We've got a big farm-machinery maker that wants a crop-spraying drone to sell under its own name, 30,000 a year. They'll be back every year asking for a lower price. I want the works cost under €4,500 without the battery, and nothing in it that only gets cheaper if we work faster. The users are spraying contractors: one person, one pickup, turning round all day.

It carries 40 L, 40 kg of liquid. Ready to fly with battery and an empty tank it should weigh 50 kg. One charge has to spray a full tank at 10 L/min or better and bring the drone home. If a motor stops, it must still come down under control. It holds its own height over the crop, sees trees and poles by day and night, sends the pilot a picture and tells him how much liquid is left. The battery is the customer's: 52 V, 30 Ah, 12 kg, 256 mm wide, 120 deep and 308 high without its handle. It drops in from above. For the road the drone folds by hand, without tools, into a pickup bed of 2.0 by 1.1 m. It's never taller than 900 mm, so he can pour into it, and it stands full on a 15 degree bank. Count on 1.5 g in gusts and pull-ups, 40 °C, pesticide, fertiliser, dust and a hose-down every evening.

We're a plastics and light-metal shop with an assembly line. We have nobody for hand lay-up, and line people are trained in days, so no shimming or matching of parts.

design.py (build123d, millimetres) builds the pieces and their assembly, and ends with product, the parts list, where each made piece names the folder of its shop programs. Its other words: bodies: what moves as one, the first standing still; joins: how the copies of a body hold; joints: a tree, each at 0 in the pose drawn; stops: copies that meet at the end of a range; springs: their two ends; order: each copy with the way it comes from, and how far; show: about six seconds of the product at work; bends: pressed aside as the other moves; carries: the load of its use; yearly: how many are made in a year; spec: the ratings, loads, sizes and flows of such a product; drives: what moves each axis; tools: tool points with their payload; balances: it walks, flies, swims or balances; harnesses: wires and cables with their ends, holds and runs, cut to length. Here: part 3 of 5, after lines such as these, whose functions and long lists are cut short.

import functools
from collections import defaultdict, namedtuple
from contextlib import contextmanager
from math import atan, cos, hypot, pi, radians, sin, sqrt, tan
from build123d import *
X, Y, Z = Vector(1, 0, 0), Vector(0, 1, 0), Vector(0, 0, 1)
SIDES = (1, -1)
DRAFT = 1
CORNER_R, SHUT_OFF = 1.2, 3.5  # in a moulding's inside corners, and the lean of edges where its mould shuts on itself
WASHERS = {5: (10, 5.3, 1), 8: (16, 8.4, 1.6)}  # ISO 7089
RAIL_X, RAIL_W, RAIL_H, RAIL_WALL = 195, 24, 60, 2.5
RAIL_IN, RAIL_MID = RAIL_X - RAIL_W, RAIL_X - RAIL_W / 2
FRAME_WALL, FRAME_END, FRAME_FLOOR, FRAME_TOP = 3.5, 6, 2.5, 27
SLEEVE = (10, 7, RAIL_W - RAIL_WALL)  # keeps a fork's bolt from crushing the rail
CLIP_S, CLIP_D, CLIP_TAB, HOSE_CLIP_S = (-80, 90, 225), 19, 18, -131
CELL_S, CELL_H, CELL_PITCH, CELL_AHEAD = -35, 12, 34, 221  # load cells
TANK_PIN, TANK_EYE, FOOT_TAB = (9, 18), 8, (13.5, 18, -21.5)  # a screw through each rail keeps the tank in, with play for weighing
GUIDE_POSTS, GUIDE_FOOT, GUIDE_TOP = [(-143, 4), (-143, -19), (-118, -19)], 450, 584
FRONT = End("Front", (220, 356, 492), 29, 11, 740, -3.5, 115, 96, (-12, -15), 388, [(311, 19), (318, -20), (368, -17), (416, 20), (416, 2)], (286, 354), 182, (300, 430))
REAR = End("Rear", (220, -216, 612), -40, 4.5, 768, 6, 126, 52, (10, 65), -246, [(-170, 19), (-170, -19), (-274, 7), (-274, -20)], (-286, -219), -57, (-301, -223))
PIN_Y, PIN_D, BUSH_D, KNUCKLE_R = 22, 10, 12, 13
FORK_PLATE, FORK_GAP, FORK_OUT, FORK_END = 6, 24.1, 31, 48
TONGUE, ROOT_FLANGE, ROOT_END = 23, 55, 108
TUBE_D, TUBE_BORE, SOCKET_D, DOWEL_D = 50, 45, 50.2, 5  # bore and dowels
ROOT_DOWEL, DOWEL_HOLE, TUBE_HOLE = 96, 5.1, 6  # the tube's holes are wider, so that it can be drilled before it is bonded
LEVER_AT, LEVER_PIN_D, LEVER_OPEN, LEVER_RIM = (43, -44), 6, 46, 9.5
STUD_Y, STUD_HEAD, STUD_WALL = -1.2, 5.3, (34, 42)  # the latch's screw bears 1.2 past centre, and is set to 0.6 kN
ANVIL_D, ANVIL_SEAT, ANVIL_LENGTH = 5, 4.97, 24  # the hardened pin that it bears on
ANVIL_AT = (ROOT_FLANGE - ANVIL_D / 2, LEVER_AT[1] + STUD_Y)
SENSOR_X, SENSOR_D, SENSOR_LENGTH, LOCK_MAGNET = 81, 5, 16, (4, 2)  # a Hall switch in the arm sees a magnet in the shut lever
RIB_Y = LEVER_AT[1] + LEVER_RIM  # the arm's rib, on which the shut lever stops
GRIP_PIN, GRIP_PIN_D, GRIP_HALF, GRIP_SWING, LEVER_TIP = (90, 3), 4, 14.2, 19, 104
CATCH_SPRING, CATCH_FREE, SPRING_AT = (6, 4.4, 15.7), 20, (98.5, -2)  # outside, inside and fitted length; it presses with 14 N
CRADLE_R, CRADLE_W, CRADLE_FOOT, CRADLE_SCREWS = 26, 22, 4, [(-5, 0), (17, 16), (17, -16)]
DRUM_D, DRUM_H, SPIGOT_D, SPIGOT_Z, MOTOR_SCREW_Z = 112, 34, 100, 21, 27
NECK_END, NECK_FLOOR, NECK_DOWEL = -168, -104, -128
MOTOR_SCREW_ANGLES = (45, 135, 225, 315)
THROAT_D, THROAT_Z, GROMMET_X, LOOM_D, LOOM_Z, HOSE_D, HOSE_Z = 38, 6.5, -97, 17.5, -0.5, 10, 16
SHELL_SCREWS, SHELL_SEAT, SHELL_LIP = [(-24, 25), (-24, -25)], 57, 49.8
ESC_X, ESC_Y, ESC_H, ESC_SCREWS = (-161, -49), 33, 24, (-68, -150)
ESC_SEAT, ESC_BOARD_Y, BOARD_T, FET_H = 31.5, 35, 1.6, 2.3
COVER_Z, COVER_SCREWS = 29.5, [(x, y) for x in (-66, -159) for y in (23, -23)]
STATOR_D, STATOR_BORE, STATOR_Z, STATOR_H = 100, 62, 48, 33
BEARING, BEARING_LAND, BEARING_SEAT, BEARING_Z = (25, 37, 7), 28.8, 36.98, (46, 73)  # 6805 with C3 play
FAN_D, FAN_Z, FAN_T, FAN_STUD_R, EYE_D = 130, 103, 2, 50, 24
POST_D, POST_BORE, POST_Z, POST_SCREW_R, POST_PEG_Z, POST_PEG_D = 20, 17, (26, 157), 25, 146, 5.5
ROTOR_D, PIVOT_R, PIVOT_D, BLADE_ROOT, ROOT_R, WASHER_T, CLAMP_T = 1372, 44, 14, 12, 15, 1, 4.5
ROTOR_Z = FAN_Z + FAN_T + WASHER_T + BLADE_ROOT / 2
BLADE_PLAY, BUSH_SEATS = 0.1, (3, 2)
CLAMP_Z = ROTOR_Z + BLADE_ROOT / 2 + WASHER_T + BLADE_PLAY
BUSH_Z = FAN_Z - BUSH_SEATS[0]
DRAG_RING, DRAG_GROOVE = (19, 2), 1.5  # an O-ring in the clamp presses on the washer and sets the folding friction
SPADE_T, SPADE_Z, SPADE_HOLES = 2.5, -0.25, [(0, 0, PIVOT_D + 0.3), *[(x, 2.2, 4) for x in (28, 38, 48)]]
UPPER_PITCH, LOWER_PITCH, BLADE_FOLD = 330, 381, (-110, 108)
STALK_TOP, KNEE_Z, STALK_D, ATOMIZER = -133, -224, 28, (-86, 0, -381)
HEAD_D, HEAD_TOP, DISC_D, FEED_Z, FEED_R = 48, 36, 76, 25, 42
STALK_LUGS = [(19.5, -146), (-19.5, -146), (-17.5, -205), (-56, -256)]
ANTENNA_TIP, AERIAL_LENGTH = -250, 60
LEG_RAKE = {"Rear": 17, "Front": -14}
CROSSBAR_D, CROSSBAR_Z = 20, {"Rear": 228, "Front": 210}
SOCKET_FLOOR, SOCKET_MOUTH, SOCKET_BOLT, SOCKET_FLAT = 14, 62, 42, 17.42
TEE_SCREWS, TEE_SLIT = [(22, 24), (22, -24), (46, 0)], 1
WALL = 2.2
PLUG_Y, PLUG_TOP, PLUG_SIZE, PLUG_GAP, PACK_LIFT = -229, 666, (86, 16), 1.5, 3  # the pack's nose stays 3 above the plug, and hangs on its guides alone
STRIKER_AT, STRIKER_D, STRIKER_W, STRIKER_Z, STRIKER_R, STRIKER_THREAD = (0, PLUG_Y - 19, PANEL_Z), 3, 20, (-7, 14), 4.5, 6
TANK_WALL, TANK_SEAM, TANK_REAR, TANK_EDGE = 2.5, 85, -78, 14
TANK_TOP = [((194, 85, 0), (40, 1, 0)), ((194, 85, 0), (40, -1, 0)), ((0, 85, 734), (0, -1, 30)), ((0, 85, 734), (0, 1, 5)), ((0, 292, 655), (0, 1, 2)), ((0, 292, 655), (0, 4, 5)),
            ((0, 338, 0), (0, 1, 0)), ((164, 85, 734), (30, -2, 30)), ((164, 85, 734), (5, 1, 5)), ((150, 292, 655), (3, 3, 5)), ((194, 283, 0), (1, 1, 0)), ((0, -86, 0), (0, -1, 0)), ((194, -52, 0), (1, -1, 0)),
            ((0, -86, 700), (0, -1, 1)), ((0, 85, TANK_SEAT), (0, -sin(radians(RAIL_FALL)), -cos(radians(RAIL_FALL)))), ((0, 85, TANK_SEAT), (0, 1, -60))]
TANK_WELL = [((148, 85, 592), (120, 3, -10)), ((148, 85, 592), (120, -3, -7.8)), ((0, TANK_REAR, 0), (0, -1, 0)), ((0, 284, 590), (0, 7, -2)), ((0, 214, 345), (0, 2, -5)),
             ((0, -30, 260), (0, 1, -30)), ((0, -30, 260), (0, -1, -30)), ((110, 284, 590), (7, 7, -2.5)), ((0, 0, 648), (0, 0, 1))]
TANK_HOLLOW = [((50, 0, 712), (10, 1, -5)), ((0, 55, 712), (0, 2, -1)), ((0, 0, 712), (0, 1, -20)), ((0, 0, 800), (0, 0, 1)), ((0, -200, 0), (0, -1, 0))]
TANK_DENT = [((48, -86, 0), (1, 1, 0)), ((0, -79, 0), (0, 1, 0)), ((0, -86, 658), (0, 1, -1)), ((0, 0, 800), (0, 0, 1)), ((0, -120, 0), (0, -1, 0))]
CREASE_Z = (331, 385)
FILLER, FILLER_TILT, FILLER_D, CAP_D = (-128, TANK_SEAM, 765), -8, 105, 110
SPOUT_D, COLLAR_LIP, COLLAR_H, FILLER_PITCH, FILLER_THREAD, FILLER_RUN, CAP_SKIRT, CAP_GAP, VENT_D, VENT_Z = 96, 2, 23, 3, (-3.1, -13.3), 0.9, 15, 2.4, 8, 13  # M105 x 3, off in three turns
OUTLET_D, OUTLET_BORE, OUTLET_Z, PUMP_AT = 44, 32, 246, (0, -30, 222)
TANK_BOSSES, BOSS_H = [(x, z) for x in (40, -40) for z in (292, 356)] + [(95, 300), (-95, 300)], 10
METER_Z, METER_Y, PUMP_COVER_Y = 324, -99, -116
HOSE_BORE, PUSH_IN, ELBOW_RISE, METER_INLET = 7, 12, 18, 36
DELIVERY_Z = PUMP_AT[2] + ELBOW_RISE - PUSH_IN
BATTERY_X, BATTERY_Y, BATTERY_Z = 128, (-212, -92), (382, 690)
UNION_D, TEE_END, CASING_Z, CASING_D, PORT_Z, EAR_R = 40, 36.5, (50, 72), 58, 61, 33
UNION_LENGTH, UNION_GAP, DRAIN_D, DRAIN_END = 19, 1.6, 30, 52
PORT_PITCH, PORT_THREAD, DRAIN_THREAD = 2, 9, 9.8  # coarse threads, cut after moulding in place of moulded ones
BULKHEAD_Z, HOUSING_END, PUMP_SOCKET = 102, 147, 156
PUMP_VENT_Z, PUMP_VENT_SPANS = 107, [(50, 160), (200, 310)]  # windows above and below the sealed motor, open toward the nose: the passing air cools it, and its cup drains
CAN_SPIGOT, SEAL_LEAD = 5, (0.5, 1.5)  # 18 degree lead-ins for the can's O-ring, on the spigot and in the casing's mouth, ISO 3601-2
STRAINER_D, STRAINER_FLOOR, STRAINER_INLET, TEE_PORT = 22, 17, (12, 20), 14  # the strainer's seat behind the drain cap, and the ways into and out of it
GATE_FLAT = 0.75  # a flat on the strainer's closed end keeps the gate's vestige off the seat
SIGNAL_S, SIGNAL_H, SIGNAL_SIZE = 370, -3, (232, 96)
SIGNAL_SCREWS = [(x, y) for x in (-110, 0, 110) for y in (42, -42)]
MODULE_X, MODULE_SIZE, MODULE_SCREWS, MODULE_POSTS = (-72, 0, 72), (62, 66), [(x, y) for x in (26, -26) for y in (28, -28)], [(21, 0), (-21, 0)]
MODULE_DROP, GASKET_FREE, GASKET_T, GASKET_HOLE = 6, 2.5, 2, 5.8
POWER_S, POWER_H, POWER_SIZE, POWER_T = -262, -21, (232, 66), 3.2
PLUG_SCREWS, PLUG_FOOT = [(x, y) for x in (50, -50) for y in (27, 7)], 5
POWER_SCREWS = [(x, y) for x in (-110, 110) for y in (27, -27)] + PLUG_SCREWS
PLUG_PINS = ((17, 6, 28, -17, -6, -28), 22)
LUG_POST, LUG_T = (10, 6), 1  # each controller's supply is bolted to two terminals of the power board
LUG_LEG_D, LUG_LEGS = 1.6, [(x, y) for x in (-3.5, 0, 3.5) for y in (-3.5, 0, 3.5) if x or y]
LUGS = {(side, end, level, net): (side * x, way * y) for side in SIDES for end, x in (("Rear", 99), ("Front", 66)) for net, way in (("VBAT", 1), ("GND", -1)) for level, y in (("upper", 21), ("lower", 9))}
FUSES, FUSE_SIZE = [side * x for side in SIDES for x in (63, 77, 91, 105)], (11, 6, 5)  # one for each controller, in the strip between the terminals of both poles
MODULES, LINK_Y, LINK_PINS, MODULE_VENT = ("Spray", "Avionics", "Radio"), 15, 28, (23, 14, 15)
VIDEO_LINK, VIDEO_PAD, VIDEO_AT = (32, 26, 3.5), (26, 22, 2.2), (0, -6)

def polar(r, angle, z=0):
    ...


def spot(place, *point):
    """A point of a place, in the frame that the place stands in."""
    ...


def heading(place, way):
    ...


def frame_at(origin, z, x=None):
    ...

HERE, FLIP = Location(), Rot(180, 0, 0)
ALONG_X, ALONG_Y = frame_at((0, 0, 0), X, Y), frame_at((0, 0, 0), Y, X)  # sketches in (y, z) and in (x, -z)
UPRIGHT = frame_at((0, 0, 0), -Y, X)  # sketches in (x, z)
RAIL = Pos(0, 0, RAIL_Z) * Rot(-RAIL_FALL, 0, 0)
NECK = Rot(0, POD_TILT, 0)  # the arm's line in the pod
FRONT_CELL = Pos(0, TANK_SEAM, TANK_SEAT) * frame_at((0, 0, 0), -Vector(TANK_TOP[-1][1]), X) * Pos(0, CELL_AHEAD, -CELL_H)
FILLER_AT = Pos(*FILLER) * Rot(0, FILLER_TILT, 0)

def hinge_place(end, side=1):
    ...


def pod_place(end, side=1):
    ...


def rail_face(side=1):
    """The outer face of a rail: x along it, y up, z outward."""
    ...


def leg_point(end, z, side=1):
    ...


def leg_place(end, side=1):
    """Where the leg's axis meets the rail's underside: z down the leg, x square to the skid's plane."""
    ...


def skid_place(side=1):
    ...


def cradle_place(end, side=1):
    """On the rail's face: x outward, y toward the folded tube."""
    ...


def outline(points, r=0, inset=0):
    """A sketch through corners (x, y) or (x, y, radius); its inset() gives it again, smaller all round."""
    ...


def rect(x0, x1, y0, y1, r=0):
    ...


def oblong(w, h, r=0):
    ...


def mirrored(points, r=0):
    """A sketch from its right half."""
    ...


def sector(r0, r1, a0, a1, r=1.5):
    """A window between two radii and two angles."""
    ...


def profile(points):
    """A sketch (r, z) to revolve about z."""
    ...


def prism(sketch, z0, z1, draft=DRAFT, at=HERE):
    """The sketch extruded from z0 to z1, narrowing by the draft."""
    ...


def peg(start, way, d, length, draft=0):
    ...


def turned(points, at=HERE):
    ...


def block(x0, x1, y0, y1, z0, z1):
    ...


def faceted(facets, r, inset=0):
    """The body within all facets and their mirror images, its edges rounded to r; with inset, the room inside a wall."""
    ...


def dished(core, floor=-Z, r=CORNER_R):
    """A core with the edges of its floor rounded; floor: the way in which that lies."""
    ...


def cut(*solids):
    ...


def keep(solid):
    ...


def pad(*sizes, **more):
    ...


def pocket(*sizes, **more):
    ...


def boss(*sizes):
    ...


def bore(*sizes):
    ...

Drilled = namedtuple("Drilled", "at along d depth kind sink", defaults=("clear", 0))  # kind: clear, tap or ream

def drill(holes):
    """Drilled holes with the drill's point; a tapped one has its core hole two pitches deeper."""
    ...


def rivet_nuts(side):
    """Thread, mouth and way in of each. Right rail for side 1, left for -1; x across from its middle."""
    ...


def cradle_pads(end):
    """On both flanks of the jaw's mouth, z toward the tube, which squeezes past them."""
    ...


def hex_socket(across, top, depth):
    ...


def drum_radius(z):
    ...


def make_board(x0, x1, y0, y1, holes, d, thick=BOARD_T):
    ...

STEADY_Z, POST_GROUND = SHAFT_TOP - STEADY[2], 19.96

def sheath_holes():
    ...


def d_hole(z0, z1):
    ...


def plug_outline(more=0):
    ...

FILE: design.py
def make_battery_plug():
    """Bought blade connector. Four screws hold its foot on the frame's posts, through the power board; the blades float 1.5 each way on braids"""
    x, board = PLUG_SCREWS[0][0] + 4, RAIL * Pos(0, POWER_S, POWER_H + POWER_T)
    with BuildPart() as p:
        pad(plug_outline(), 642, PLUG_TOP + 1, 0)
        pad(rect(-x, x, 3, 31, 3), 0, PLUG_FOOT, 0, board)
        foot = [spot(board, 0, y, 0) for y in (6, 30)]
        pad(outline([*[(q.Y, q.Z) for q in foot], (PLUG_Y + 7, 643), (PLUG_Y - 7, 643)]), -35, 35, 0, ALONG_X)
        pocket(rect(-40, 40, PLUG_Y - 1, PLUG_Y + 1), PLUG_TOP - 1, PLUG_TOP + 1, 0)
        cut(*[board * peg((*at, 0), Z, 3.2, PLUG_FOOT) for at in PLUG_SCREWS])
    return p.part


def make_power_terminal():
    side, high = LUG_POST
    with BuildPart() as p:
        pad(oblong(side, side, 1), 0, high, 0)
        Hole(2.5)
    return p.part


def make_battery_contacts():
    """The same connector's blades and guide pins, drawn as one row"""
    with BuildPart() as p:
        pad(oblong(80, 2), -2, 0, 0)
        add([block(x - 0.6, x + 0.6, -5.2, 5.2, 0, 15 if abs(x) > 3 else 11) for x in range(-33, 34, 6)])  # the short pair in the middle is the pack's bus
        add([turned([(0, 0), (2.2, 0), (2.2, 15), (0.8, 18), (0, 18)], Pos(side * 38, 0, 0)) for side in SIDES])
    return p.part


def make_striker():
    """The wire loop that the battery's latch hooks."""
    x, (low, high) = STRIKER_W / 2, STRIKER_Z
    with BuildPart() as p:
        with BuildLine() as path:
            FilletPolyline((-x, 0, low), (-x, 0, high), (x, 0, high), (x, 0, low), radius=STRIKER_R)
        with BuildSketch(Plane((-x, 0, low))):
            Circle(STRIKER_D / 2)
        sweep(path=path.wire())
    return p.part


def centred(size):
    return -size[0] / 2, size[0] / 2, -size[1] / 2, size[1] / 2


SIGNAL_HOLES = SIGNAL_SCREWS + [(x0 + x, y) for x0 in MODULE_X for x, y in MODULE_SCREWS]
MODULE_BOARD = (52, 44)


def make_power_board():
    with BuildPart() as p:
        add(make_board(*centred(POWER_SIZE), POWER_SCREWS, 3.2, POWER_T))
        with Locations(*[(x, PLUG_PINS[1]) for x in PLUG_PINS[0]]):
            Hole(3)
        with Locations(*LUGS.values()), Locations(*LUG_LEGS):
            Hole(LUG_LEG_D / 2)
    return p.part


def make_signal_board():
    return make_board(*centred(SIGNAL_SIZE), SIGNAL_HOLES, 3.2)


def make_module_board():
    return make_board(*centred(MODULE_BOARD), MODULE_POSTS, 3.2)


def module_holes():
    return [Drilled((x, y, -GASKET_T), Z, 3, 8, "tap") for x, y in MODULE_SCREWS] + [Drilled((x, y, MODULE_DROP + BOARD_T), Z, 3, 5.5, "tap") for x, y in MODULE_POSTS]


def make_module_case(cast=False):
    """Finned lid of one module; its rim is z = 0"""
    w, h = MODULE_SIZE
    with BuildPart() as p:
        pad(oblong(w, h, 5), 0, 15, 2)
        pocket(mirrored([(21.5, 2 - h / 2), (21.5, -23.5, 4), (w / 2 - 2, -23.5), (w / 2 - 2, 23.5), (21.5, 23.5, 4), (21.5, h / 2 - 2)], 1.5), 0, 13, 2)
        add([peg((x, y, 14), -Z, 7.5, 14 - MODULE_DROP - BOARD_T, 2) for x, y in MODULE_POSTS] + [peg((x, y, 14), Z, 7.5, 4, 2) for x, y in MODULE_POSTS])
        add([prism(rect(x - 1, x + 1, -27, 27, 0.8), 14.5, 18, 2) for x in range(-15, 16, 5)])
        add([peg((x, y, 0), -Z, GASKET_HOLE - 0.1, GASKET_T, 2) for x, y in MODULE_SCREWS])  # set the gasket's squeeze
        bore(MODULE_VENT, -Z, 3, 3, 2)  # under a membrane: the barometer's static port
        if not cast:
            drill(module_holes())
    return p.part


def gasket_window():
    w, h = MODULE_SIZE
    return [(20.5, 3.5 - h / 2, 1), (20.5, -22.5, 4), (w / 2 - 3.5, -22.5, 1), (w / 2 - 3.5, 22.5, 1), (20.5, 22.5, 4), (20.5, h / 2 - 3.5, 1)]


def make_module_gasket():
    with BuildPart() as p:
        pad(oblong(*MODULE_SIZE, 5), 0, GASKET_FREE, 0)
        pocket(mirrored(gasket_window()), 0, GASKET_FREE, 0)
        with Locations(*MODULE_SCREWS):
            Hole(GASKET_HOLE / 2)
    return p.part


def make_slab(w, h, t):
    with BuildPart() as p:
        pad(oblong(w, h, 1), 0, t, 0)
    return p.part


def make_module_link():
    """Bought mated pair of board-to-board connectors."""
    with BuildPart() as p:
        pad(oblong(LINK_PINS + 2, 4.4), 0, MODULE_DROP + GASKET_T, 0)
    return p.part


# ---- Tank and pumps

@functools.cache
def tank_body(inset=0, past=0):
    """The tank; with inset the room in it. past: how far its neck runs on."""
    neck = FILLER_AT * Rot(0, 0, 45) * peg((0, 0, -75), Z, SPOUT_D - 2 * inset, 75 - COLLAR_LIP + past)
    outlet = turned([(0, inset), (OUTLET_D / 2 - inset, inset, 4.5 - inset), (OUTLET_D / 2 - inset, 30), (0, 30)], Pos(0, PUMP_AT[1], OUTLET_Z))
    tank = faceted(TANK_TOP, TANK_EDGE, inset) - faceted(TANK_HOLLOW, 8, -inset) - faceted(TANK_DENT, 8, -inset)
    for part in (faceted(TANK_WELL, 16, inset) - [tank_crease(z, side, inset) for z in CREASE_Z for side in SIDES], neck, outlet):
        joined = (tank + part).solid()
        tank = joined.fillet(3 + inset, new_edges(tank, part, combined=joined))
    return tank


def tank_crease(z, side, inset):
    (x0, y0, z0), (nx, ny, nz) = TANK_WELL[0]
    x = x0 - (z - z0) * nz / nx + 4.5
    line = Edge.make_three_point_arc((x - 4.4, -100, z), (x, y0, z), (x - 5, 290, z))
    crease = Solid.sweep(Face(Wire.make_circle(7 + inset, Plane(line @ 0, x_dir=(line % 0).cross(Z), z_dir=line % 0))), Wire([line]))
    return crease if side > 0 else crease.mirror(Plane.YZ)


def make_tank():
    with BuildPart() as p:
        add(tank_body())
        cut(tank_body(TANK_WALL, 1))
        bore((0, PUMP_AT[1], OUTLET_Z), Z, OUTLET_BORE, 4)
    return p.part


def make_filler_collar():
    """Spin-welded over the tank's spout; it carries the thread and the seal's face, z = 0"""
    r, spout, nose = FILLER_D / 2, SPOUT_D / 2, (FILLER_D - FILLER_PITCH) / 2 - 0.3
    with BuildPart() as p:
        revolve(profile([(r - 7, 0), (nose, 0), (nose + 0.1, FILLER_THREAD[0]), (r - 0.1, FILLER_THREAD[0] - FILLER_RUN), (r + 0.09, -COLLAR_H), (spout + 0.2, -COLLAR_H), (spout, -COLLAR_LIP), (r - 6.9, -COLLAR_LIP)]))
    return p.part


def make_tank_cap(cast=False):
    """It screws down until the lip that carries its O-ring meets the collar, z = 0."""
    r, neck, core, top, (end, start) = CAP_D / 2, FILLER_D / 2, (FILLER_D - FILLER_PITCH) / 2, CAP_GAP + 2.5, FILLER_THREAD
    knob = [(12, top), (10, VENT_Z, 1), (VENT_D / 2, VENT_Z), (VENT_D / 2, VENT_Z - WALL), (8.2, VENT_Z - WALL), (10, CAP_GAP)]
    lip = [(45.6, CAP_GAP), (45.7, 0), (46.95, 0), (47, CAP_GAP)]
    with BuildPart() as p:
        revolve(profile([(r + 0.7, -CAP_SKIRT), (r + 0.3, top, 2), *knob, *lip, (core - 0.08, CAP_GAP), (core + 0.08, start), (neck + 0.4, start), (neck + 0.5, -CAP_SKIRT)]))
        add([prism(rect(r - 1, r + 6, -1.5, 1.5, 1), -CAP_SKIRT, 3, 1.5, Rot(0, 0, a)) for a in range(0, 360, 15)])
        add([prism(rect(11, r - 3, -1, 1, 0.6), top - 0.7, 8, 2, Rot(0, 0, a)) for a in range(0, 360, 60)])
        if not cast:
            bore((0, 0, start - 1), Z, FILLER_D, end - start + 1)
    return p.part


def make_vent_valve():
    """Bought duckbill: air follows the liquid into the tank, and nothing slops out. Drawn open"""
    r = VENT_D / 2
    with BuildPart() as p:
        revolve(profile([(r - 1, 1.2), (r + 1.5, 1.2), (r + 1.5, 0), (r, 0), (r, -WALL), (r + 0.7, -WALL), (r - 0.4, -4.5), (r - 0.6, -10), (r - 1.3, -10)]))
    return p.part


def make_tank_boss():
    """Spin-welded to the tank's wall"""
    with BuildPart() as p:
        revolve(profile([(0, 0), (8, 0), (7.9, 2), (4.2, 2, 1), (4, BOSS_H), (1.3, BOSS_H), (1.3, 1.5), (0, 1.5)]))
    return p.part


def make_outlet_tee():
    """Welded to the tank's outlet. The strainer lies in its middle, between a port for each pump, and comes out by the drain toward the tail."""
    seat, r = OUTLET_Z - PUMP_AT[2], UNION_D / 2 - 0.02
    port = [(12, 18), (r, 20), (r, TEE_END), (0, TEE_END)]
    with BuildPart() as p:
        add(turned([*[(radius, -x) for radius, x in port[::-1]], *port], ALONG_X))
        revolve(profile([(0, seat - 4), (OUTLET_D / 2 + 3, seat - 2.6), (OUTLET_D / 2 + 3, seat + 10), (0, seat + 10)]))
        pad(mirrored([(9.6, -13.7, 7), (10, 0), (9.6, 13.7, 7)]), 0, seat - 1, 0)
        add([prism(rect(-21.5, 21.5, 9, seat - 1), 0, k * 1.3, 2, UPRIGHT) for k in SIDES])
        barrel = [(0, -STRAINER_FLOOR - 3.5), (DRAIN_D / 2 - 0.5, -STRAINER_FLOOR - 3.5, 2), (DRAIN_D / 2 + 0.4, 0), (DRAIN_D / 2 - 0.08, DRAIN_END - 2.5), (DRAIN_D / 2 - 1.2, DRAIN_END - 1.4), (DRAIN_D / 2 - 1.3, DRAIN_END)]
        add(turned([*barrel, (0, DRAIN_END)], UPRIGHT * Rot(0, 0, -90)))
        for core in tee_cores():
            cut(core)
    return p.part


def strainer_cone(less, y0, y1):
    """The taper of the strainer's seat, smaller all round by less."""
    return peg((0, y0, 0), Y, STRAINER_D - 2 * less - 2 * (y0 + DRAIN_END) * tan(radians(0.6)), y1 - y0, 0.6)


def strainer_key(more=0):
    """A flat at the seat's end turns the strainer's inlet upward."""
    return block(-12, 12, STRAINER_FLOOR - 2.5 - more, STRAINER_FLOOR + 1, more - 8.8, -12)


def tee_cores():
    seat = OUTLET_Z - PUMP_AT[2]
    top = turned([(0, seat - 1.2), (OUTLET_BORE / 2, seat), (OUTLET_D / 2, seat), (OUTLET_D / 2 + 0.1, seat + 10), (0, seat + 10)], Rot(0, 0, 90)) + prism(oblong(*STRAINER_INLET, 4).inset(-0.25), seat + 1, 5, 0.8)
    ports = [peg((side * TEE_END, 0, 0), -X * side, UNION_D - 9, 13, 0.6) + peg((side * 24, 0, 0), -X * side, TEE_PORT + 0.3, 19, 0.6) for side in SIDES]
    return [*ports, top, strainer_cone(0, -DRAIN_END, STRAINER_FLOOR) - strainer_key()]


def strainer_bore(less=0):
    return peg((0, STRAINER_FLOOR, 0), -Y, 14.6 - 2 * less, 63, 0.6)


def strainer_inlet():
    return prism(oblong(*STRAINER_INLET, 4), 12, 2, 2)


def make_strainer():
    """The liquid falls in through the saddle and leaves through the gauze, so the dirt comes out with the cage. The drain cap holds it by its tab"""
    end, back = STRAINER_FLOOR, 3 - DRAIN_END
    with BuildPart() as p:
        add(strainer_cone(0.1, back, end))
        waist = turned([(8.8, back + 3.2), (15, back + 3), (15, end - 4.5), (8.8, end - 4.7)], ALONG_Y)
        cut(waist - prism(oblong(17, 28), 0, 14), strainer_key(0.2), turned([(0, back), (15, back + 0.4), (15, back - 1), (0, back - 1)], ALONG_Y))
        pad(rect(-6, 6, -DRAIN_END - UNION_GAP + 0.2, back + 1), 0, 2, 0)
        cut(strainer_bore(), strainer_inlet())
        cut(*[prism(rect(STRAINER_D / 2 - GATE_FLAT, 15, back - 1, back + 4), 0, k * 6, -DRAFT) for k in SIDES])
        cut(*[prism(rect(-6.2, 6.2, y, y + length, 1), k * 12, k * 2, 2) for y, length, sides in ((-44, 14, SIDES), (-28, 13, SIDES), (-12, 23, (-1,))) for k in sides])
    return p.part


def make_strainer_mesh():
    with BuildPart() as p:
        add(strainer_bore())
        cut(strainer_bore(0.3), strainer_inlet())
    return p.part

def make_union_nut(cast=False):
    """M40 x 2, right-hand on the tee and left-hand on the pump."""
    r, core = UNION_D / 2, (UNION_D - PORT_PITCH) / 2
    with BuildPart() as p:
        revolve(profile([(core + 0.09, 0), (r + 3.2, 0), (r + 2.9, UNION_LENGTH), (core - 0.09, UNION_LENGTH)]))
        add([prism(rect(r + 2, r + 5.5, -1.3, 1.3, 0.6), 0, UNION_LENGTH - 1, DRAFT, Rot(0, 0, a)) for a in range(0, 360, 24)])
        if not cast:
            cut(peg((0, 0, 0), Z, UNION_D, PORT_THREAD), peg((0, 0, UNION_LENGTH), -Z, UNION_D, PORT_THREAD))
    return p.part


def make_drain_cap(cast=False):
    r, core = DRAIN_D / 2, (DRAIN_D - PORT_PITCH) / 2
    with BuildPart() as p:
        revolve(profile([(core + 0.07, 0), (r + 2.7, 0), (r + 2.4, 16, 2), (0, 16), (0, 13), (10.2, 13), (10.3, 13 - UNION_GAP), (11.45, 13 - UNION_GAP), (11.5, 13), (core - 0.06, 13)]))
        add([prism(rect(r + 2, r + 7, -1.5, 1.5, 0.8), 0, 14, DRAFT, Rot(0, 0, a)) for a in range(0, 360, 60)])
        if not cast:
            bore((0, 0, 0), Z, DRAIN_D, DRAIN_THREAD)
    return p.part


PUMP_EARS = [polar(EAR_R, a) for a in (45, 135, 225, 315)]
PORT_FACE = 37


def casing_holes():
    return [Drilled((PORT_FACE, 0, PORT_Z), -X, 12, 17, "tap")]


def make_pump_casing(cast=False):
    """The lip of its inlet carries the O-ring and seats on the tee."""
    (z0, z1), r, u = CASING_Z, CASING_D / 2, UNION_D / 2
    mouth = [(r - 3 + SEAL_LEAD[0], z1, 0.3), (r - 3.03, z1 - SEAL_LEAD[1], 0.5)]
    with BuildPart() as p:
        revolve(profile([(u - 4.5, TEE_END), (u - 3.55, TEE_END), (u - 3.5, TEE_END + UNION_GAP), (u - 0.08, TEE_END + UNION_GAP), (u + 0.04, z0), (r - 0.4, z0, 2), (r, z1), *mouth, (r - 3.4, z0 + 2.5), (11.5, z0 + 2.5), (11.5, z0), (u - 4.65, z0)]))
        pad(oblong(25, 2.4), z0, z0 + 2.5, 0)
        revolve(profile([(0, z0), (4.6, z0), (4.4, z1 - 12.3), (2.56, z1 - 12.3), (2.5, z0 + 2.5), (0, z0 + 2.5)]))  # holds the spindle's near end
        add([peg(ear + Z * z1, -Z, 9, 12, DRAFT) for ear in PUMP_EARS])
        add(peg((r - 6, 0, PORT_Z), X, 18, PORT_FACE - r + 6, DRAFT) - peg((0, 0, z0), Z, CASING_D - 4, 30))
        cut(*[peg(ear + Z * z1, -Z, 2.95, 12, 0.55) for ear in PUMP_EARS])
        bore((PORT_FACE, 0, PORT_Z), -X, 10, 14, DRAFT)
        if not cast:
            drill(casing_holes())
    return p.part


def eared_flange(z0, z1, d):
    boss((0, 0, z0), Z, d, z1 - z0)
    add([prism(rect(20, EAR_R + 4.5, -4.5, 4.5, 4.4), z0, z1, 0, Rot(0, 0, a)) for a in (45, 135, 225, 315)])
    cut(*[peg(ear + Z * z0, Z, 3.8, z1 - z0) for ear in PUMP_EARS])


def make_pump_can():
    """The wall between the wet and the dry magnets; it holds the spindle's far end."""
    z, tip, (deep, long) = CASING_Z[1], CASING_Z[1] - CAN_SPIGOT, SEAL_LEAD
    with BuildPart() as p:
        eared_flange(z, z + 2.5, CASING_D)
        revolve(profile([(0, z), (14, z), (13.7, z + 21, 2), (0, z + 21)]))
        revolve(profile([(22, z), (24.4, z), (24.35, tip + long, 0.5), (24.35 - deep, tip, 0.3), (22.2, tip)]))
        fillet(p.edges().filter_by(GeomType.CIRCLE).filter_by_position(Axis.Z, z, z + 2.5).filter_by(lambda edge: 10 < edge.radius < 25), 0.8)
        cut(turned([(0, z), (12.5, z), (12.2, z + 19, 0.8), (4.6, z + 19, 0.8), (4.5, z + 14), (2.56, z + 14), (2.52, z + 19), (0, z + 19)]))
    return p.part


def make_spindle():
    with BuildPart() as p:
        revolve(profile([(0, -16), (2.5, -16), (2.5, -12), (4, -12), (4, -10.3), (2.5, -10.3), (2.5, 19), (0, 19)]))
    return p.part


def make_impeller():
    """z from the can's face; straight vanes, so that it serves both pumps."""
    with BuildPart() as p:
        revolve(profile([(2.6, -10), (5, -10), (5.2, -7), (21, -7), (21, -5), (7.5, -5), (7.4, -1), (6, -1), (5.85, 13.7), (2.76, 13.7), (2.57, -7)]))
        add([prism(rect(8, 20.5, -1, 1, 0.6), -6.5, -18.5, DRAFT, Rot(0, 0, a)) for a in range(0, 360, 60)])
    return p.part


def make_magnet_cup():
    with BuildPart() as p:
        revolve(profile([(15, 3.5), (19.5, 3.5), (19.5, 25), (5, 25), (5, 29), (0, 29), (0, 22.5), (15, 22.5)]))
        cut(d_hole(22.5, 29))
    return p.part


def housing_cores(more=0):
    return [peg((k * 22, 0, BULKHEAD_Z - 2), Z, 4.4 + more, 37 + more / 2, 0.8) for k in SIDES]


def pump_vents():
    return [dished(prism(sector(18, 38, *span, 4), HOUSING_END + 1, PUMP_VENT_Z), r=3) for span in PUMP_VENT_SPANS]


def make_pump_housing():
    z, wall = CASING_Z[1] + 2.5, BULKHEAD_Z
    with BuildPart() as p:
        eared_flange(z, z + 3, CASING_D)
        revolve(profile([(0, z), (CASING_D / 2, z), (CASING_D / 2, z + 3), (27.45, z + 3, CORNER_R), (26.3, HOUSING_END), (24.3, HOUSING_END), (23.7, wall + 2.5, CORNER_R), (0, wall + 2.5)]))
        cut(dished(peg((0, 0, z), Z, 50, wall - z, DRAFT), Z))
        add([prism(outline([(k * 18.8, -3.7, 3), (k * 25.4, -3.7), (k * 25.4, 3.7), (k * 18.8, 3.7, 3)]), wall + 1, HOUSING_END, 0.6) for k in SIDES])
        cut(*[peg((k * 22.5, 0, HOUSING_END), -Z, 2.4, 8, 0.55) for k in SIDES], *housing_cores(), *[peg((0, y, wall), Z, d, 2.5) for y, d in ((0, 8), (12.5, 3.4), (-12.5, 3.4))])
        cut(*pump_vents())
    return p.part


def make_pump_guard():
    shape = [(42, -14), (42, 14), (22, 34), (-22, 34), (-42, 14), (-42, -14), (-22, -34), (22, -34)]
    with BuildPart() as p:
        pad(outline(shape, 6), 0, 9, 3)
        cut(dished(prism(outline(shape, 6, 2.5), 9, 2.5, 2)))
        cut(*[peg((x, 0, 0), Z, d, 3) for x, d in ((22.5, 3.2), (-22.5, 3.2), (0, 14))])
    return p.part


def make_drag_ring():
    """The O-ring, with the flats that its groove presses on it."""
    inside, cord = DRAG_RING
    with BuildPart() as p:
        revolve(profile([tuple(X * (inside + cord) / 2 + polar(cord / 2 / cos(pi / 8), 22.5 + 45 * k))[:2] for k in range(8)]))
    return p.part


def make_o_ring(inside, cord):
    with BuildPart() as p:
        Torus((inside + cord) / 2, cord / 2)
    return p.part


def make_flow_meter():
    """Bought, with two channels: each comes in from below and leaves at the side, by push-in sockets. Its ears lie on y = 0."""
    y = METER_Y - TANK_REAR + BOSS_H
    with BuildPart() as p:
        pad(oblong(148, 48, 8), 0, 22, 0, UPRIGHT)
        for x, z in TANK_BOSSES[:4]:
            pad(rect(x - 6, x + 6, 0, (z - METER_Z) * 1.2, 4), 0, 2.5, 0, UPRIGHT)
            bore((x, 0, z - METER_Z), -Y, 3.8, 3)
        for side in SIDES:
            add([peg((side * PORT_Z, y, -METER_INLET), Z, 16, 14), peg((side * 72, y, 6), X * side, 16, 14)])
            bore((side * PORT_Z, y, -METER_INLET), Z, HOSE_D, PUSH_IN)
            bore((side * PORT_Z, y, -METER_INLET), Z, 8, 46)
            bore((side * PORT_Z, y, 6), X * side, 7.8, 30)
    return p.part


def pump_cover_body(inset=0):
    shape = mirrored([(116 - inset, 369 - inset), (116 - inset, 282), (84 - inset / 2, 250 + inset)], 9 - inset)
    cover = prism(shape, -TANK_REAR + 1 - bool(inset), -PUMP_COVER_Y - inset, 5, UPRIGHT)
    return cover - [peg((x, TANK_REAR - BOSS_H - WALL + inset, z), -Y, 8 + 2 * inset, 40, -2) for x, z in TANK_BOSSES[4:]]


def hose_notches():
    spans = [(105, 125, METER_Z - 4, METER_Z + 32), (PORT_Z - 11, PORT_Z + 11, 240, 262)]
    return [prism(rect(side * x0, side * x1, z0, z1), -TANK_REAR, -METER_Y + 9, 3, UPRIGHT) for side in SIDES for x0, x1, z0, z1 in spans]


def make_pump_cover():
    with BuildPart() as p:
        add(pump_cover_body())
        cut(pump_cover_body(WALL))
        pocket(rect(-48, 48, 334, 360, 2), -PUMP_COVER_Y, -PUMP_COVER_Y - 0.5, 0, UPRIGHT)
        cut(*hose_notches())
        cut(*[peg((x, TANK_REAR - BOSS_H, z), -Y, 3.8, 3) for x, z in TANK_BOSSES[4:]])
    return p.part


# ---- Standard parts

def make_screw(standard, d, length):
    across, high = {"ISO4762": {3: (5.5, 3), 4: (7, 4), 5: (8.5, 5), 6: (10, 6)}, "ISO7380": {3: (5.7, 1.65), 4: (7.6, 2.2), 5: (9.5, 2.75)}, "ISO10642": {5: (11.2, 0)},
                    "TAPPING": {2.9: (5.5, 2.4), 3.5: (6.6, 2.9), 4.2: (8, 3.4)}}[standard][d]
    r, head = d / 2, across / 2
    crown = {"ISO4762": [(r, 0), (head, 0), (head, 0.9 * high), (0.9 * head, high)], "ISO7380": [(r, 0), (head, 0), (head, 0.2 * high), (0.8 * head, 0.65 * high), (0.45 * head, high)],
             "ISO10642": [(r, r - head), (head, 0)], "TAPPING": [(r, 0), (head, 0), (head, 0.58 * high), (0.66 * head, high)]}[standard]
    tip = [(0.2 * r, -length), (r, 0.8 * d - length)] if standard == "TAPPING" else [(0.8 * r, -length), (r, 0.1 * d - length)]
    with BuildPart() as p:
        revolve(profile([(0, -length), *tip, *crown, (0, high)]))
        hex_socket(0.8 * d if standard == "ISO4762" else 0.6 * d, high, 0.4 * d)
    return p.part


def make_hex_screw(d, length, across, high):
    with BuildPart() as p:
        with BuildSketch():
            RegularPolygon(across / 2, 6, major_radius=False)
        extrude(amount=high)
        keep(turned([(0, 0), (across, 0), (across, 0.1), (across / 2 - 0.05, high), (0, high)]))
        boss((0, 0, 0), -Z, d, length)
    return p.part


def make_nut(d, across, high, collar=0):
    with BuildPart() as p:
        with BuildSketch():
            RegularPolygon(across / 2, 6, major_radius=False)
        extrude(amount=high)
        if collar:
            boss((0, 0, high), Z, 0.94 * across, collar, 20)
        Hole(d / 2)
    return p.part


def make_pin(d, length):
    with BuildPart() as p:
        boss((0, 0, 0), Z, d, length)
    return p.part


# ---- Layout: each copy with its place, its body, its joins and its step

PLACES, BODIES, STANDARD = defaultdict(list), defaultdict(list), {}
JOINS, JOINTS, STOPS, SPRINGS, BENDS, DRIVES, STEPS, MOVING = [], [], [], [], [], [], [[]], ["frame"]


def place(name, at, **joins):
    PLACES[name].append(at)
    copy = f"{name}-{len(PLACES[name])}"
    BODIES[MOVING[-1]].append(copy)
    JOINS.extend([copy, other, how] for how, others in joins.items() for other in ([others] if isinstance(others, str) else others))
    return copy


def step(copies, way, travel):
    STEPS[-1].append({"put": copies, "from": tuple(way), "travel": travel} if STEPS[-1] else {"put": copies})


def put(name, at, way=Z, travel=60, **joins):
    """A copy that comes in along a way of its own place."""
    copy = place(name, at, **joins)
    step([copy], heading(at, way), travel)
    return copy


def screws(standard, d, length, places, well=0):
    """Machine screws go in with medium threadlocker, which is no join of its own here"""
    size = f"{d}x{length}" if standard == "TAPPING" else f"M{d}x{length}"
    name = {"ISO4762": "Cap screw ", "ISO7380": "Button screw ", "ISO10642": "Countersunk screw ", "TAPPING": "Tapping screw "}[standard] + size
    STANDARD[name] = {"bought": f"{standard} {size}", "finish": "stainless steel"}
    ways = defaultdict(list)
    for at in places:
        ways[tuple(round(v, 6) for v in heading(at, Z))].append(place(name, at))
    for way, copies in ways.items():
        step(copies, way, length + well + 6)
    return copies[-1]


@contextmanager
def aside(name, at, way=Z, travel=120):
    """What is put inside is built aside, and then comes in as one."""
    STEPS.append([])
    yield
    steps = STEPS.pop()
    first = not STEPS[-1]
    STEPS[-1] += [{"group": name, "steps": steps}, {"put": ["@" + name]} if first else {"put": ["@" + name], "from": tuple(heading(at, way)), "travel": travel}]


@contextmanager
def body(name):
    MOVING.append(name)
    yield
    MOVING.pop()


def joint(name, on, at, kind="hinge", **more):
    JOINTS.append({"name": name, "type": kind, "on": on, "moves": name, "at": tuple(at.position), "axis": tuple(heading(at, Z)), **more})


def hand(side):
    return "right" if side > 0 else "left"


# Each arm: its end and side, the sense of its upper rotor, the angles of both rotors, and how far its blades are folded
Arm = namedtuple("Arm", "end side sense angles folded")
STOWED = 86
ARMS = [Arm(FRONT, 1, 1, (95, 95), STOWED), Arm(FRONT, -1, -1, (25, 29), 0), Arm(REAR, -1, 1, (3, -2), 0), Arm(REAR, 1, -1, (0, -20), 0)]
LEVELS = (("upper", 1), ("lower", -1))


def corner(arm):
    return f"{arm.end.name.lower()} {hand(arm.side)}"


def clip_place(side, s):
    return RAIL * frame_at((side * RAIL_IN, s, 16), -X * side, -Y * side)


def hose_clip_place(side):
    return RAIL * frame_at((side * RAIL_MID, HOSE_CLIP_S, -RAIL_H / 2), -Z, Y * side)


def cell_places():
    return [RAIL * Pos(side * RAIL_MID, CELL_S, RAIL_H / 2) * Rot(0, 0, 90) for side in SIDES] + [FRONT_CELL]


def sensor_place(arm):
    """On the sensor's face, z into the tube."""
    return hinge_place(arm.end, arm.side) * frame_at((SENSOR_X, RIB_Y + 0.3, 0), Y, X)


def lay_side(side):
    middle = RAIL * Pos(side * RAIL_MID, 0, 0)
    with aside(f"{hand(side)} side", RAIL, X * side):
        with aside(f"{hand(side)} skid", RAIL):
            put("Skid", skid_place(side))
            for end in (FRONT, REAR):
                leg = leg_place(end, side)
                put(f"{end.name} {hand(side)} leg socket", leg, -Z)
                screws("ISO4762", 5, 45, [leg * frame_at((side * SOCKET_FLAT, 0, SOCKET_BOLT), X * side)])
                put("Lock nut M5", leg * frame_at((-side * SOCKET_FLAT, 0, SOCKET_BOLT), -X * side), Z, 20)
        with aside(f"{hand(side)} rail", middle):
            rail = put(f"{hand(side).title()} rail", middle)
            for d, at, way in rivet_nuts(side):
                put(f"Rivet nut M{d}", middle * frame_at(at, -way), Z, 20, crimp=rail)
        screws("ISO4762", 5, 10, [middle * Pos(0, s, RAIL_WALL - RAIL_H / 2) for end in (FRONT, REAR) for s in end.leg_bolts], RAIL_H)


def lay_frame():
    lay_side(1)
    put("Rear frame", RAIL)
    put("Front frame", RAIL)
    lay_side(-1)
    for arm in ARMS:
        face = rail_face(arm.side)
        step([place("Rail sleeve", face * Pos(arm.side * s, h, -SLEEVE[2])) for s, h in arm.end.bolts], X * arm.side, 30)
        fork = put(f"{arm.end.name} {hand(arm.side)} fork", face)
        screws("ISO4762", 6, 40, [face * Pos(arm.side * s, h, FORK_PLATE) for s, h in arm.end.bolts])
        put("Frame grommet", face * Pos(arm.side * arm.end.way, 0, -RAIL_W - FRAME_END), -Z, 42, snap=fork)
    for end in (FRONT, REAR):
        middle = leg_point(end, CROSSBAR_Z[end.name])
        bar = Pos(0, middle.Y, middle.Z) * Rot(90 - LEG_RAKE[end.name], 0, 0)
        put(f"{end.name} crossbar", bar, Z if end is REAR else -Z)
        for k, side in enumerate(SIDES):
            tee = bar * Pos(side * middle.X, 0, 0) * Rot(0, 90 + 90 * side, 0)
            put("Tee clamp", tee, -Z, 30, clamp=f"Skid-{k + 1}")
            put("Tee clamp cap", tee, Z, 30, clamp=f"Skid-{k + 1}")
            screws("TAPPING", 3.5, 13, [tee * Pos(x, y, 5) for x, y in TEE_SCREWS[:2]])
            screws("TAPPING", 3.5, 32, [tee * Pos(*TEE_SCREWS[2], 14.5)])
    for side in SIDES:
        put(f"{hand(side).title()} battery guide", Pos(side * BATTERY_X, 0, 0), -X * side)
        screws("TAPPING", 4.2, 16, [rail_face(side) * Pos(side * s, h, RAIL_WALL - RAIL_W) for s, h in GUIDE_POSTS], RAIL_W)
        for end in (FRONT, REAR):
            cradle = put(f"{end.name} cradle", cradle_place(end, side), X)
            for at in cradle_pads(end):
                BENDS.append([put("Cradle pad", cradle_place(end, side) * at, Z, 10, glue=cradle), f"{end.name} {hand(side)} tube-1"])
            screws("ISO7380", 4, 14, [cradle_place(end, side) * frame_at((CRADLE_FOOT - 0.008 * abs(z), y, z), X) for y, z in CRADLE_SCREWS])
        for s in CLIP_S:
            put("Cable clip", clip_place(side, s), Y)
        screws("ISO7380", 4, 12, [clip_place(side, s) * Pos(0, 0, 2) for s in CLIP_S])
        put("Hose clip", hose_clip_place(side))
        screws("ISO7380", 4, 12, [hose_clip_place(side) * Pos(0, 0, 2)])
    for at in cell_places():
        put("Load cell", at)
        screws("ISO7380", 3, 12, [at * Pos(k * CELL_PITCH / 2, 0, 4) for k in SIDES])


POWER_PLACE, SIGNAL_PLACE = RAIL * Pos(0, POWER_S, POWER_H), RAIL * Pos(0, SIGNAL_S, SIGNAL_H)


def lay_boards():
    with aside("power board", POWER_PLACE):
        board = put("Power board", POWER_PLACE)
        step([place("Battery plug", HERE, solder=board), place("Battery contacts", Pos(0, PLUG_Y, PLUG_TOP + 1))], Z, 60)
        step([place("Power terminal", POWER_PLACE * Pos(*at, POWER_T), solder=board) for at in LUGS.values()], heading(RAIL, Z), 20)
        step([place("Supply fuse", POWER_PLACE * Pos(x, 0, POWER_T), solder=board) for x in FUSES], heading(RAIL, Z), 20)
    screws("ISO7380", 3, 10, [POWER_PLACE * Pos(x, y, POWER_T) for x, y in POWER_SCREWS if (x, y) not in PLUG_SCREWS])
    screws("ISO7380", 3, 16, [POWER_PLACE * Pos(x, y, POWER_T + PLUG_FOOT) for x, y in PLUG_SCREWS])
    with aside("signal board", SIGNAL_PLACE):
        board = put("Signal board", SIGNAL_PLACE)
        for name, x in zip(MODULES, MODULE_X):
            rim = SIGNAL_PLACE * Pos(x, 0, -GASKET_T) * FLIP
            card = SIGNAL_PLACE * Pos(x, 0, -GASKET_T - MODULE_DROP - BOARD_T)
            put("Module gasket", rim * Pos(0, 0, -(GASKET_FREE + GASKET_T) / 2))
            with aside(f"{name} module", rim):
                case = put("Module case", rim)
                put("Vent membrane", rim * Pos(*MODULE_VENT), Z, 10, glue=case)
                if name == "Radio":
                    put("Video link pad", card * Pos(*VIDEO_AT, 0.3 - VIDEO_LINK[2]) * FLIP, -Z, 20, glue=case)
                with aside(f"{name} card", card):
                    own = put(f"{name} board", card)
                    put("Module link", card * Pos(0, LINK_Y, BOARD_T), solder=own)
                    if name == "Radio":
                        put("Video link", card * Pos(*VIDEO_AT, 0) * FLIP, Z, 20, solder=own)
                screws("ISO7380", 3, 6, [card * Pos(*xy, BOARD_T) for xy in MODULE_POSTS])
            screws("ISO7380", 3, 8, [SIGNAL_PLACE * Pos(x + dx, dy, BOARD_T) for dx, dy in MODULE_SCREWS])
    screws("ISO7380", 3, 8, [SIGNAL_PLACE * Pos(x, y, BOARD_T) for x, y in SIGNAL_SCREWS])


def motor_place(arm, up):
    return pod_place(arm.end, arm.side) * (HERE if up > 0 else FLIP)


def bell_place(arm, up):
    return motor_place(arm, up) * Rot(0, 0, up * arm.angles[up < 0])


def esc_place(arm, up):
    return pod_place(arm.end, arm.side) * NECK * (HERE if up > 0 else FLIP) * ALONG_Y


def lay_motor(arm, level, up):
    at, bell, rotor = motor_place(arm, up), bell_place(arm, up), f"{corner(arm)} {level} rotor"
    with aside(f"{corner(arm)} {level} motor", at):
        base = put("Motor base", at)
        for z, way in zip(BEARING_Z, (-Z, Z)):
            outer = place("Bearing outer ring", at * Pos(0, 0, z), press=base)
            with body(rotor):
                inner = place("Bearing inner ring", at * Pos(0, 0, z))
            step([outer, inner], heading(at, way), 50)
            if z == BEARING_Z[0]:
                with body(rotor):
                    put("Bearing spacer", at * Pos(0, 0, z + BEARING[2]))
        stator = put("Stator", at, glue=base)
        with body(rotor):
            with aside(f"{corner(arm)} {level} bell", at):
                hub = put("Motor bell", bell)
                shaft = put("Motor shaft", bell, Z, 80, press=hub)
                magnets = put("Magnet ring", bell, -Z, glue=hub)
            put("Shaft nut", bell * Pos(0, 0, BEARING_Z[0] - 6), -Z)
        if up < 0:
            with body(rotor):
                outer = place("Steady outer ring", at * Pos(0, 0, STEADY_Z), press=shaft)
            step([outer, place("Steady inner ring", at * Pos(0, 0, STEADY_Z))], heading(at, Z), 30)
            with aside(f"{corner(arm)} post", at, -Z, 160):
                flange = put("Post flange", at)
                put("Post", at, glue=flange)
            screws("ISO7380", 3, 8, [at * Pos(polar(POST_SCREW_R, a, DRUM_H - 2.5)) * FLIP for a in (0, 120, 240)])
    screws("ISO10642", 5, 14, [at * frame_at(polar(drum_radius(MOTOR_SCREW_Z) + 0.1, a, MOTOR_SCREW_Z), polar(1, a)) for a in MOTOR_SCREW_ANGLES])
    joint(rotor, f"{corner(arm)} arm", pod_place(arm.end, arm.side) * Pos(0, 0, up * (STATOR_Z + STATOR_H / 2)))
    DRIVES.append({"joint": rotor, "by": [stator, magnets], "rated": 12, "peak": 15.3, "speed": 15000})


def lay_esc(arm, level, up):
    at = esc_place(arm, up)
    with aside(f"{corner(arm)} {level} controller", at):
        case = put("Controller case", at)
        put("Gap pad", at, -Z, 30, glue=case)
        with aside(f"{corner(arm)} {level} controller board", at, -Z):
            board = put("Controller board", at * Pos(0, 0, ESC_BOARD_Y), glue=case)  # sealant round both screw holes, on either face
            put("Controller terminal", at, solder=board)
        put("Controller lid", at, -Z, glue=[case, board])  # the same bead fills the gap round the terminal
        put("Controller lens", at * frame_at((ESC_X[0], 0, 0), -X, -Y), glue=case)
    screws("ISO4762", 4, 25, [at * Pos(ESC_SCREWS[0], 0, 50)])
    screws("ISO4762", 4, 16, [at * Pos(ESC_SCREWS[1], 0, 42)])


def lay_rotor(arm, level, up):
    bell, rotor, angle, sense = bell_place(arm, up), f"{corner(arm)} {level} rotor", arm.angles[up < 0], arm.sense * up
    with body(rotor):
        put("Fan disc", bell * Pos(0, 0, FAN_Z), Z, 90)
        for n, k in enumerate(SIDES):
            name = f"{corner(arm)} {level} blade {n + 1}"
            pivot = pod_place(arm.end, arm.side) * Rot(0, 0, angle + 180 * n) * Pos(PIVOT_R, 0, up * ROTOR_Z)
            put("Blade bush", bell * Pos(k * PIVOT_R, 0, BUSH_Z), Z, 30, glue=f"Motor bell-{2 * ARMS.index(arm) + 1 + (up < 0)}")
            put("Blade washer", bell * Pos(k * PIVOT_R, 0, FAN_Z + FAN_T))
            with body(name), aside(name, pivot, Z * up, 30):
                at = pivot * Rot(0, 0, k * arm.folded)
                plate = put("Root plate", at if sense > 0 else at * Pos(0, 0, 2 * SPADE_Z + SPADE_T) * FLIP)
                blade = put(f"{level.title()} {'CCW' if sense > 0 else 'CW'} blade", at, X, 90, overmould=plate)
            washer = put("Blade washer", bell * Pos(k * PIVOT_R, 0, ROTOR_Z + BLADE_ROOT / 2))
            spread = {"after": {f"{corner(arm)} {level} blade {2 - n}": k * arm.folded}} if arm.folded else {}
            joint(name, rotor, pivot, range=sorted(sense * a - k * arm.folded for a in BLADE_FOLD), holds_by=[washer, blade], **spread)
        with aside(f"{rotor} clamp", bell, Z, 90):
            clamp = put("Blade clamp", bell * Pos(0, 0, CLAMP_Z))
            step([place("Blade drag ring", bell * Pos(k * PIVOT_R, 0, CLAMP_Z + (DRAG_GROOVE - BLADE_PLAY) / 2), press=clamp) for k in SIDES], heading(bell, -Z), 20)
        step([place("Blade bolt", bell * Pos(k * PIVOT_R, 0, CLAMP_Z + CLAMP_T)) for k in SIDES], heading(bell, Z), 45)
        if up > 0:
            put("Hub cap", bell * Pos(0, 0, CLAMP_Z + CLAMP_T), press=clamp)


def stowed(arm):
    """Catch and latch open, and the blades folded along the arm; the rear lower pair stands out to clear the front hinge"""
    moves = {f"{corner(arm)} catch": GRIP_SWING, f"{corner(arm)} latch": LEVER_OPEN}
    for (level, up), angle, stow in zip(LEVELS, arm.angles, arm.end.stow):
        moves[f"{corner(arm)} {level} rotor"] = 90 + arm.side * stow - angle
        moves.update({f"{corner(arm)} {level} blade {n + 1}": k * (STOWED - arm.folded) for n, k in enumerate(SIDES) if not arm.folded})
    return moves


def before_folding(arm):
    """The front arm folds first, under the rear one, whose lower rotor is turned across."""
    other = next(a for a in ARMS if a.side == arm.side and a is not arm)
    if arm.end is FRONT:
        return {f"{corner(other)} lower rotor": 90 - other.angles[1], **stowed(arm)}
    return {**stowed(other), f"{corner(other)} arm": FRONT.fold, **stowed(arm)}


def lay_arm(arm):
    end, name, latch, catch = arm.end, f"{corner(arm)} arm", f"{corner(arm)} latch", f"{corner(arm)} catch"
    hinge, pod = hinge_place(end, arm.side), pod_place(end, arm.side)
    upright = HERE if heading(hinge, Z).Z > 0 else FLIP
    with body(name), aside(name, hinge, X):
        tube = put(f"{end.name} {hand(arm.side)} tube", hinge)
        root = put("Arm root", hinge, -X, 80, glue=tube)
        with aside(f"{corner(arm)} mount", hinge, X, 90):
            mount = put("Motor mount", pod, glue=tube)
            put("Pod grommet", pod * Pos(GROMMET_X, 0, THROAT_Z) * ALONG_X, -Z, 80, press=mount)
        for k in SIDES:
            put("Dowel 5x6", hinge * frame_at((ROOT_DOWEL, k * (TUBE_BORE / 2 + 0.2), 0), Y * k), Z, 20, glue=root)
            put("Dowel 5x6", pod * NECK * frame_at((NECK_DOWEL, 0, k * (TUBE_BORE / 2 + 0.2)), Z * k), Z, 20, glue=mount)
            put("Hinge bush", hinge * frame_at((0, PIN_Y, k * TONGUE), Z * k), Z, 30, press=root)
        anvil = put("Latch anvil", hinge * Pos(*ANVIL_AT, -ANVIL_LENGTH / 2), Z, 40, press=root)
        put("Lock sensor", sensor_place(arm), -Z, 20, glue=root)
        if end is REAR:
            STEPS[-1].append({"put": [place("Slot edging", hinge * upright * FLIP, glue=tube)], "in_place": "wound"})
        for level, up in LEVELS:
            lay_motor(arm, level, up)
        for level, up in LEVELS:
            lay_esc(arm, level, up)
    pin, lever = hinge * Pos(0, PIN_Y, 0), hinge * Pos(*LEVER_AT, 0)
    put("Hinge pin", pin * upright * Pos(0, 0, FORK_OUT), Z, 90)
    put("Washer M8", pin * upright * FLIP * Pos(0, 0, FORK_OUT), Z, 20)
    put("Lock nut M8", pin * upright * FLIP * Pos(0, 0, FORK_OUT + WASHERS[8][2]), Z, 20)
    with body(latch), aside(latch, lever, (1, -0.6, 0)):
        channel = put("Latch lever", lever)
        with aside(f"{latch} screw", lever, -X, 60):
            stud = put("Latch screw", lever * frame_at((ROOT_FLANGE - LEVER_AT[0] + STUD_HEAD, STUD_Y, 0), -X, Z))
            put("Thin nut M8", lever * frame_at((STUD_WALL[0], STUD_Y, 0), -X, Z), -Z, 30)
        put("Lock magnet", lever * frame_at((SENSOR_X - LEVER_AT[0], LEVER_RIM - 0.2, 0), -Y), -Z, 20, glue=channel)
        seat = lever * frame_at((*SPRING_AT, 0), Y)
        spring = put("Catch spring", seat, Z, 30)
    with body(catch):
        grip = put("Latch grip", lever, X, 40)
    with body(latch):
        put("Grip pin", lever * Pos(*GRIP_PIN, 0) * upright * Pos(0, 0, GRIP_HALF), Z, 40, press=channel)
    put("Latch pin", lever * upright * Pos(0, 0, FORK_OUT), Z, 90)
    put("Washer M5", lever * upright * FLIP * Pos(0, 0, FORK_OUT), Z, 20)
    put("Lock nut M5", lever * upright * FLIP * Pos(0, 0, FORK_OUT + WASHERS[5][2]), Z, 20)
    with body(name):
        put("Controller cover", pod * NECK, -X, 130)
        screws("ISO7380", 3, 6, [pod * NECK * Pos(x, y, COVER_Z + 2) for x, y in COVER_SCREWS])
    joint(name, "frame", pin, range=[0, end.fold], holds_by=[stud, anvil], after=before_folding(arm))  # folded, the cradle's pads hold it
    JOINTS.insert(0, JOINTS.pop())
    joint(latch, "frame", lever * FLIP, range=[0, end.swing], holds_by=[grip, root], after={catch: GRIP_SWING})
    joint(catch, latch, lever * Pos(*GRIP_PIN, 0) * FLIP, range=[0, GRIP_SWING])
    SPRINGS.append({"copy": spring, "from": [latch, tuple(seat.position)], "to": [catch, tuple(spot(seat, 0, 0, CATCH_SPRING[2]))]})
    STOPS.extend({"joint": catch, "at": at, "between": [grip, channel]} for at in (0, GRIP_SWING))
    STOPS.append({"joint": latch, "at": 0, "between": [channel, root]})
    STOPS.append({"joint": name, "at": 0, "between": [root, f"{end.name} {hand(arm.side)} fork-1"]})
    STOPS.append({"joint": name, "at": end.fold, "between": [tube, f"{end.name} cradle-{1 + (arm.side < 0)}"]})
    for level, up in LEVELS:
        lay_rotor(arm, level, up)


def feed_place(arm):
    return pod_place(arm.end, arm.side) * Pos(*ATOMIZER) * frame_at((26.5, 0, FEED_Z), X, Z)


def lay_atomizer(arm, post):
    pod, name = pod_place(arm.end, arm.side), f"{hand(arm.side)} atomizer"
    at = pod * Pos(*ATOMIZER)
    put("Stalk", pod, -Y, clamp=post)
    with aside(name, at, Y):
        put("Atomizer head", at)
        motor = place("Atomizer motor", at * Pos(0, 0, HEAD_TOP))
        with body(name):
            shaft = place("Atomizer shaft", at * Pos(0, 0, HEAD_TOP))
        step([motor, shaft], heading(at, Z), 60)
        screws("ISO7380", 3, 6, [at * Pos(0, k * 9.5, HEAD_TOP - 2.5) * FLIP for k in SIDES])
        put("Check valve", feed_place(arm))
        with body(name):
            with aside(f"{name} disc", at, -Z):
                disc = put("Spray disc", at)
                put("Disc cover", at * Pos(0, 0, 4.5), weld=disc)
            put("Lock nut M3", at * FLIP, Z, 20)
    joint(name, f"{corner(arm)} arm", at * Pos(0, 0, HEAD_TOP + 12))
    DRIVES.append({"joint": name, "by": [motor, shaft], "rated": 0.1, "peak": 0.11, "speed": 72000})  # 126 W at the shaft of the 150 W motor


def close_pod(arm, post):
    pod = pod_place(arm.end, arm.side)
    if arm.end is REAR:
        put("Stalk cover", pod, Y, clamp=post)
        screws("TAPPING", 2.9, 9.5, [pod * frame_at((x, 4, z), Y) for x, z in STALK_LUGS])
        screws("TAPPING", 2.9, 9.5, [pod * Pos(*ATOMIZER) * frame_at((0, k * HEAD_D / 2, HEAD_TOP + 6), Y * k) for k in SIDES])
    else:
        with aside(f"{hand(arm.side)} aerial", pod, -Z, 60):
            sheath = put("Antenna sheath", pod)
            put("Aerial", pod * Pos(0, 0, ANTENNA_TIP + 2), Z, 120, press=sheath)
        screws("TAPPING", 2.9, 6.5, [pod * frame_at(hole.at, -hole.along) for hole in sheath_holes()])
    for k in SIDES:
        put(f"{hand(-k).title()} pod shell", pod, Y * k, 90)
        screws("ISO7380", 3, 6, [pod * frame_at((x, k * (SHELL_SEAT + 2), z), Y * k) for x, z in SHELL_SCREWS])


def pump_place(side):
    return frame_at(PUMP_AT, X * side, -Y)


def pump_elbow(side):
    return frame_at(spot(pump_place(side), PORT_FACE, 0, PORT_Z), -Y, Z)


METER_PLACE = Pos(0, TANK_REAR - BOSS_H, METER_Z)


def lay_pump(side):
    at, name = pump_place(side), f"{hand(side)} pump"
    can = at * Pos(0, 0, CASING_Z[1])
    put("Union nut", at * Pos(0, 0, TEE_END + (UNION_GAP - UNION_LENGTH) / 2))
    put("Union seal", at * Pos(0, 0, TEE_END + UNION_GAP / 2))
    with aside(name, at):
        put("Pump casing", at)
        with aside(f"{name} wet end", at):
            put("Pump can", at)
            put("Can seal", can * Pos(0, 0, -2), -Z)
            with body(name), aside(f"{name} impeller", at, -Z):
                impeller = put("Impeller", can)
                wet = put("Impeller magnet", can * Pos(0, 0, -1), glue=impeller)
            put("Spindle", can, -Z)
        with aside(f"{name} drive", at):
            put("Pump housing", at)
            motor = place("Pump motor", at * Pos(0, 0, BULKHEAD_Z + 2.5))
            with body(name):
                shaft = place("Pump shaft", at * Pos(0, 0, BULKHEAD_Z + 2.5))
            step([motor, shaft], heading(at, Z), 70)
            screws("ISO7380", 3, 6, [at * Pos(0, k * 12.5, BULKHEAD_Z) * FLIP for k in SIDES])
            with body(name):
                put("Magnet cup", can, -Z, glue=shaft, magnet=wet)
        screws("TAPPING", 3.5, 13, [can * Pos(ear + Z * 5.5) for ear in PUMP_EARS])
        put("Pump guard", at * Pos(0, 0, HOUSING_END))
        screws("TAPPING", 2.9, 9.5, [at * Pos(k * 22.5, 0, HOUSING_END + 2.5) for k in SIDES])
        put("Pump elbow", pump_elbow(side))
    joint(name, "frame", at * Pos(0, 0, BULKHEAD_Z + 15))
    DRIVES.append({"joint": name, "by": [motor, shaft], "rated": 0.08, "peak": 0.16, "speed": 42000})

def lay_tank():
    tee = Pos(*PUMP_AT)
    with aside("tank", HERE, Z, 600):
        tank = put("Tank", HERE)
        for k, (name, at) in enumerate(zip(("Right tank foot", "Left tank foot", "Tank foot"), cell_places()), 1):
            put(name, at, -Z, 20, weld=tank, rests=f"Load cell-{k}")
        step([place("Tank boss", frame_at((x, TANK_REAR, z), -Y), weld=tank) for x, z in TANK_BOSSES], -Y, 30)
        put("Outlet tee", tee, -Z, weld=tank)
        with aside("strainer", tee, -Y):
            cage = put("Strainer", tee)
            put("Strainer mesh", tee, Y, 70, weld=cage)
        put("Drain seal", tee * frame_at((0, -DRAIN_END - 0.8, 0), -Y))
        put("Drain cap", tee * frame_at((0, 11.4 - DRAIN_END, 0), -Y))
        put("Filler collar", FILLER_AT, weld=tank)
        with aside("tank cap", FILLER_AT):
            cap = put("Tank cap", FILLER_AT)
            put("Cap seal", FILLER_AT * Pos(0, 0, CAP_GAP / 2), -Z)
            put("Vent valve", FILLER_AT * Pos(0, 0, VENT_Z), snap=cap)
    for side in SIDES:
        screws("ISO7380", 4, 35, [rail_face(side) * Pos(side * (CELL_S + TANK_PIN[0]), TANK_PIN[1], 0)])
        lay_pump(side)
        put("Delivery tube", Pos(side * PORT_Z, METER_Y, DELIVERY_Z), Z, 20)
    STEPS[-1].append({"put": [place("Flow meter", METER_PLACE)], "path": [(0, 0, PUSH_IN + 3), (0, -60, 0)]})
    screws("TAPPING", 3.5, 9.5, [frame_at((x, TANK_REAR - BOSS_H - 2.5, z), -Y) for x, z in TANK_BOSSES[:4]])
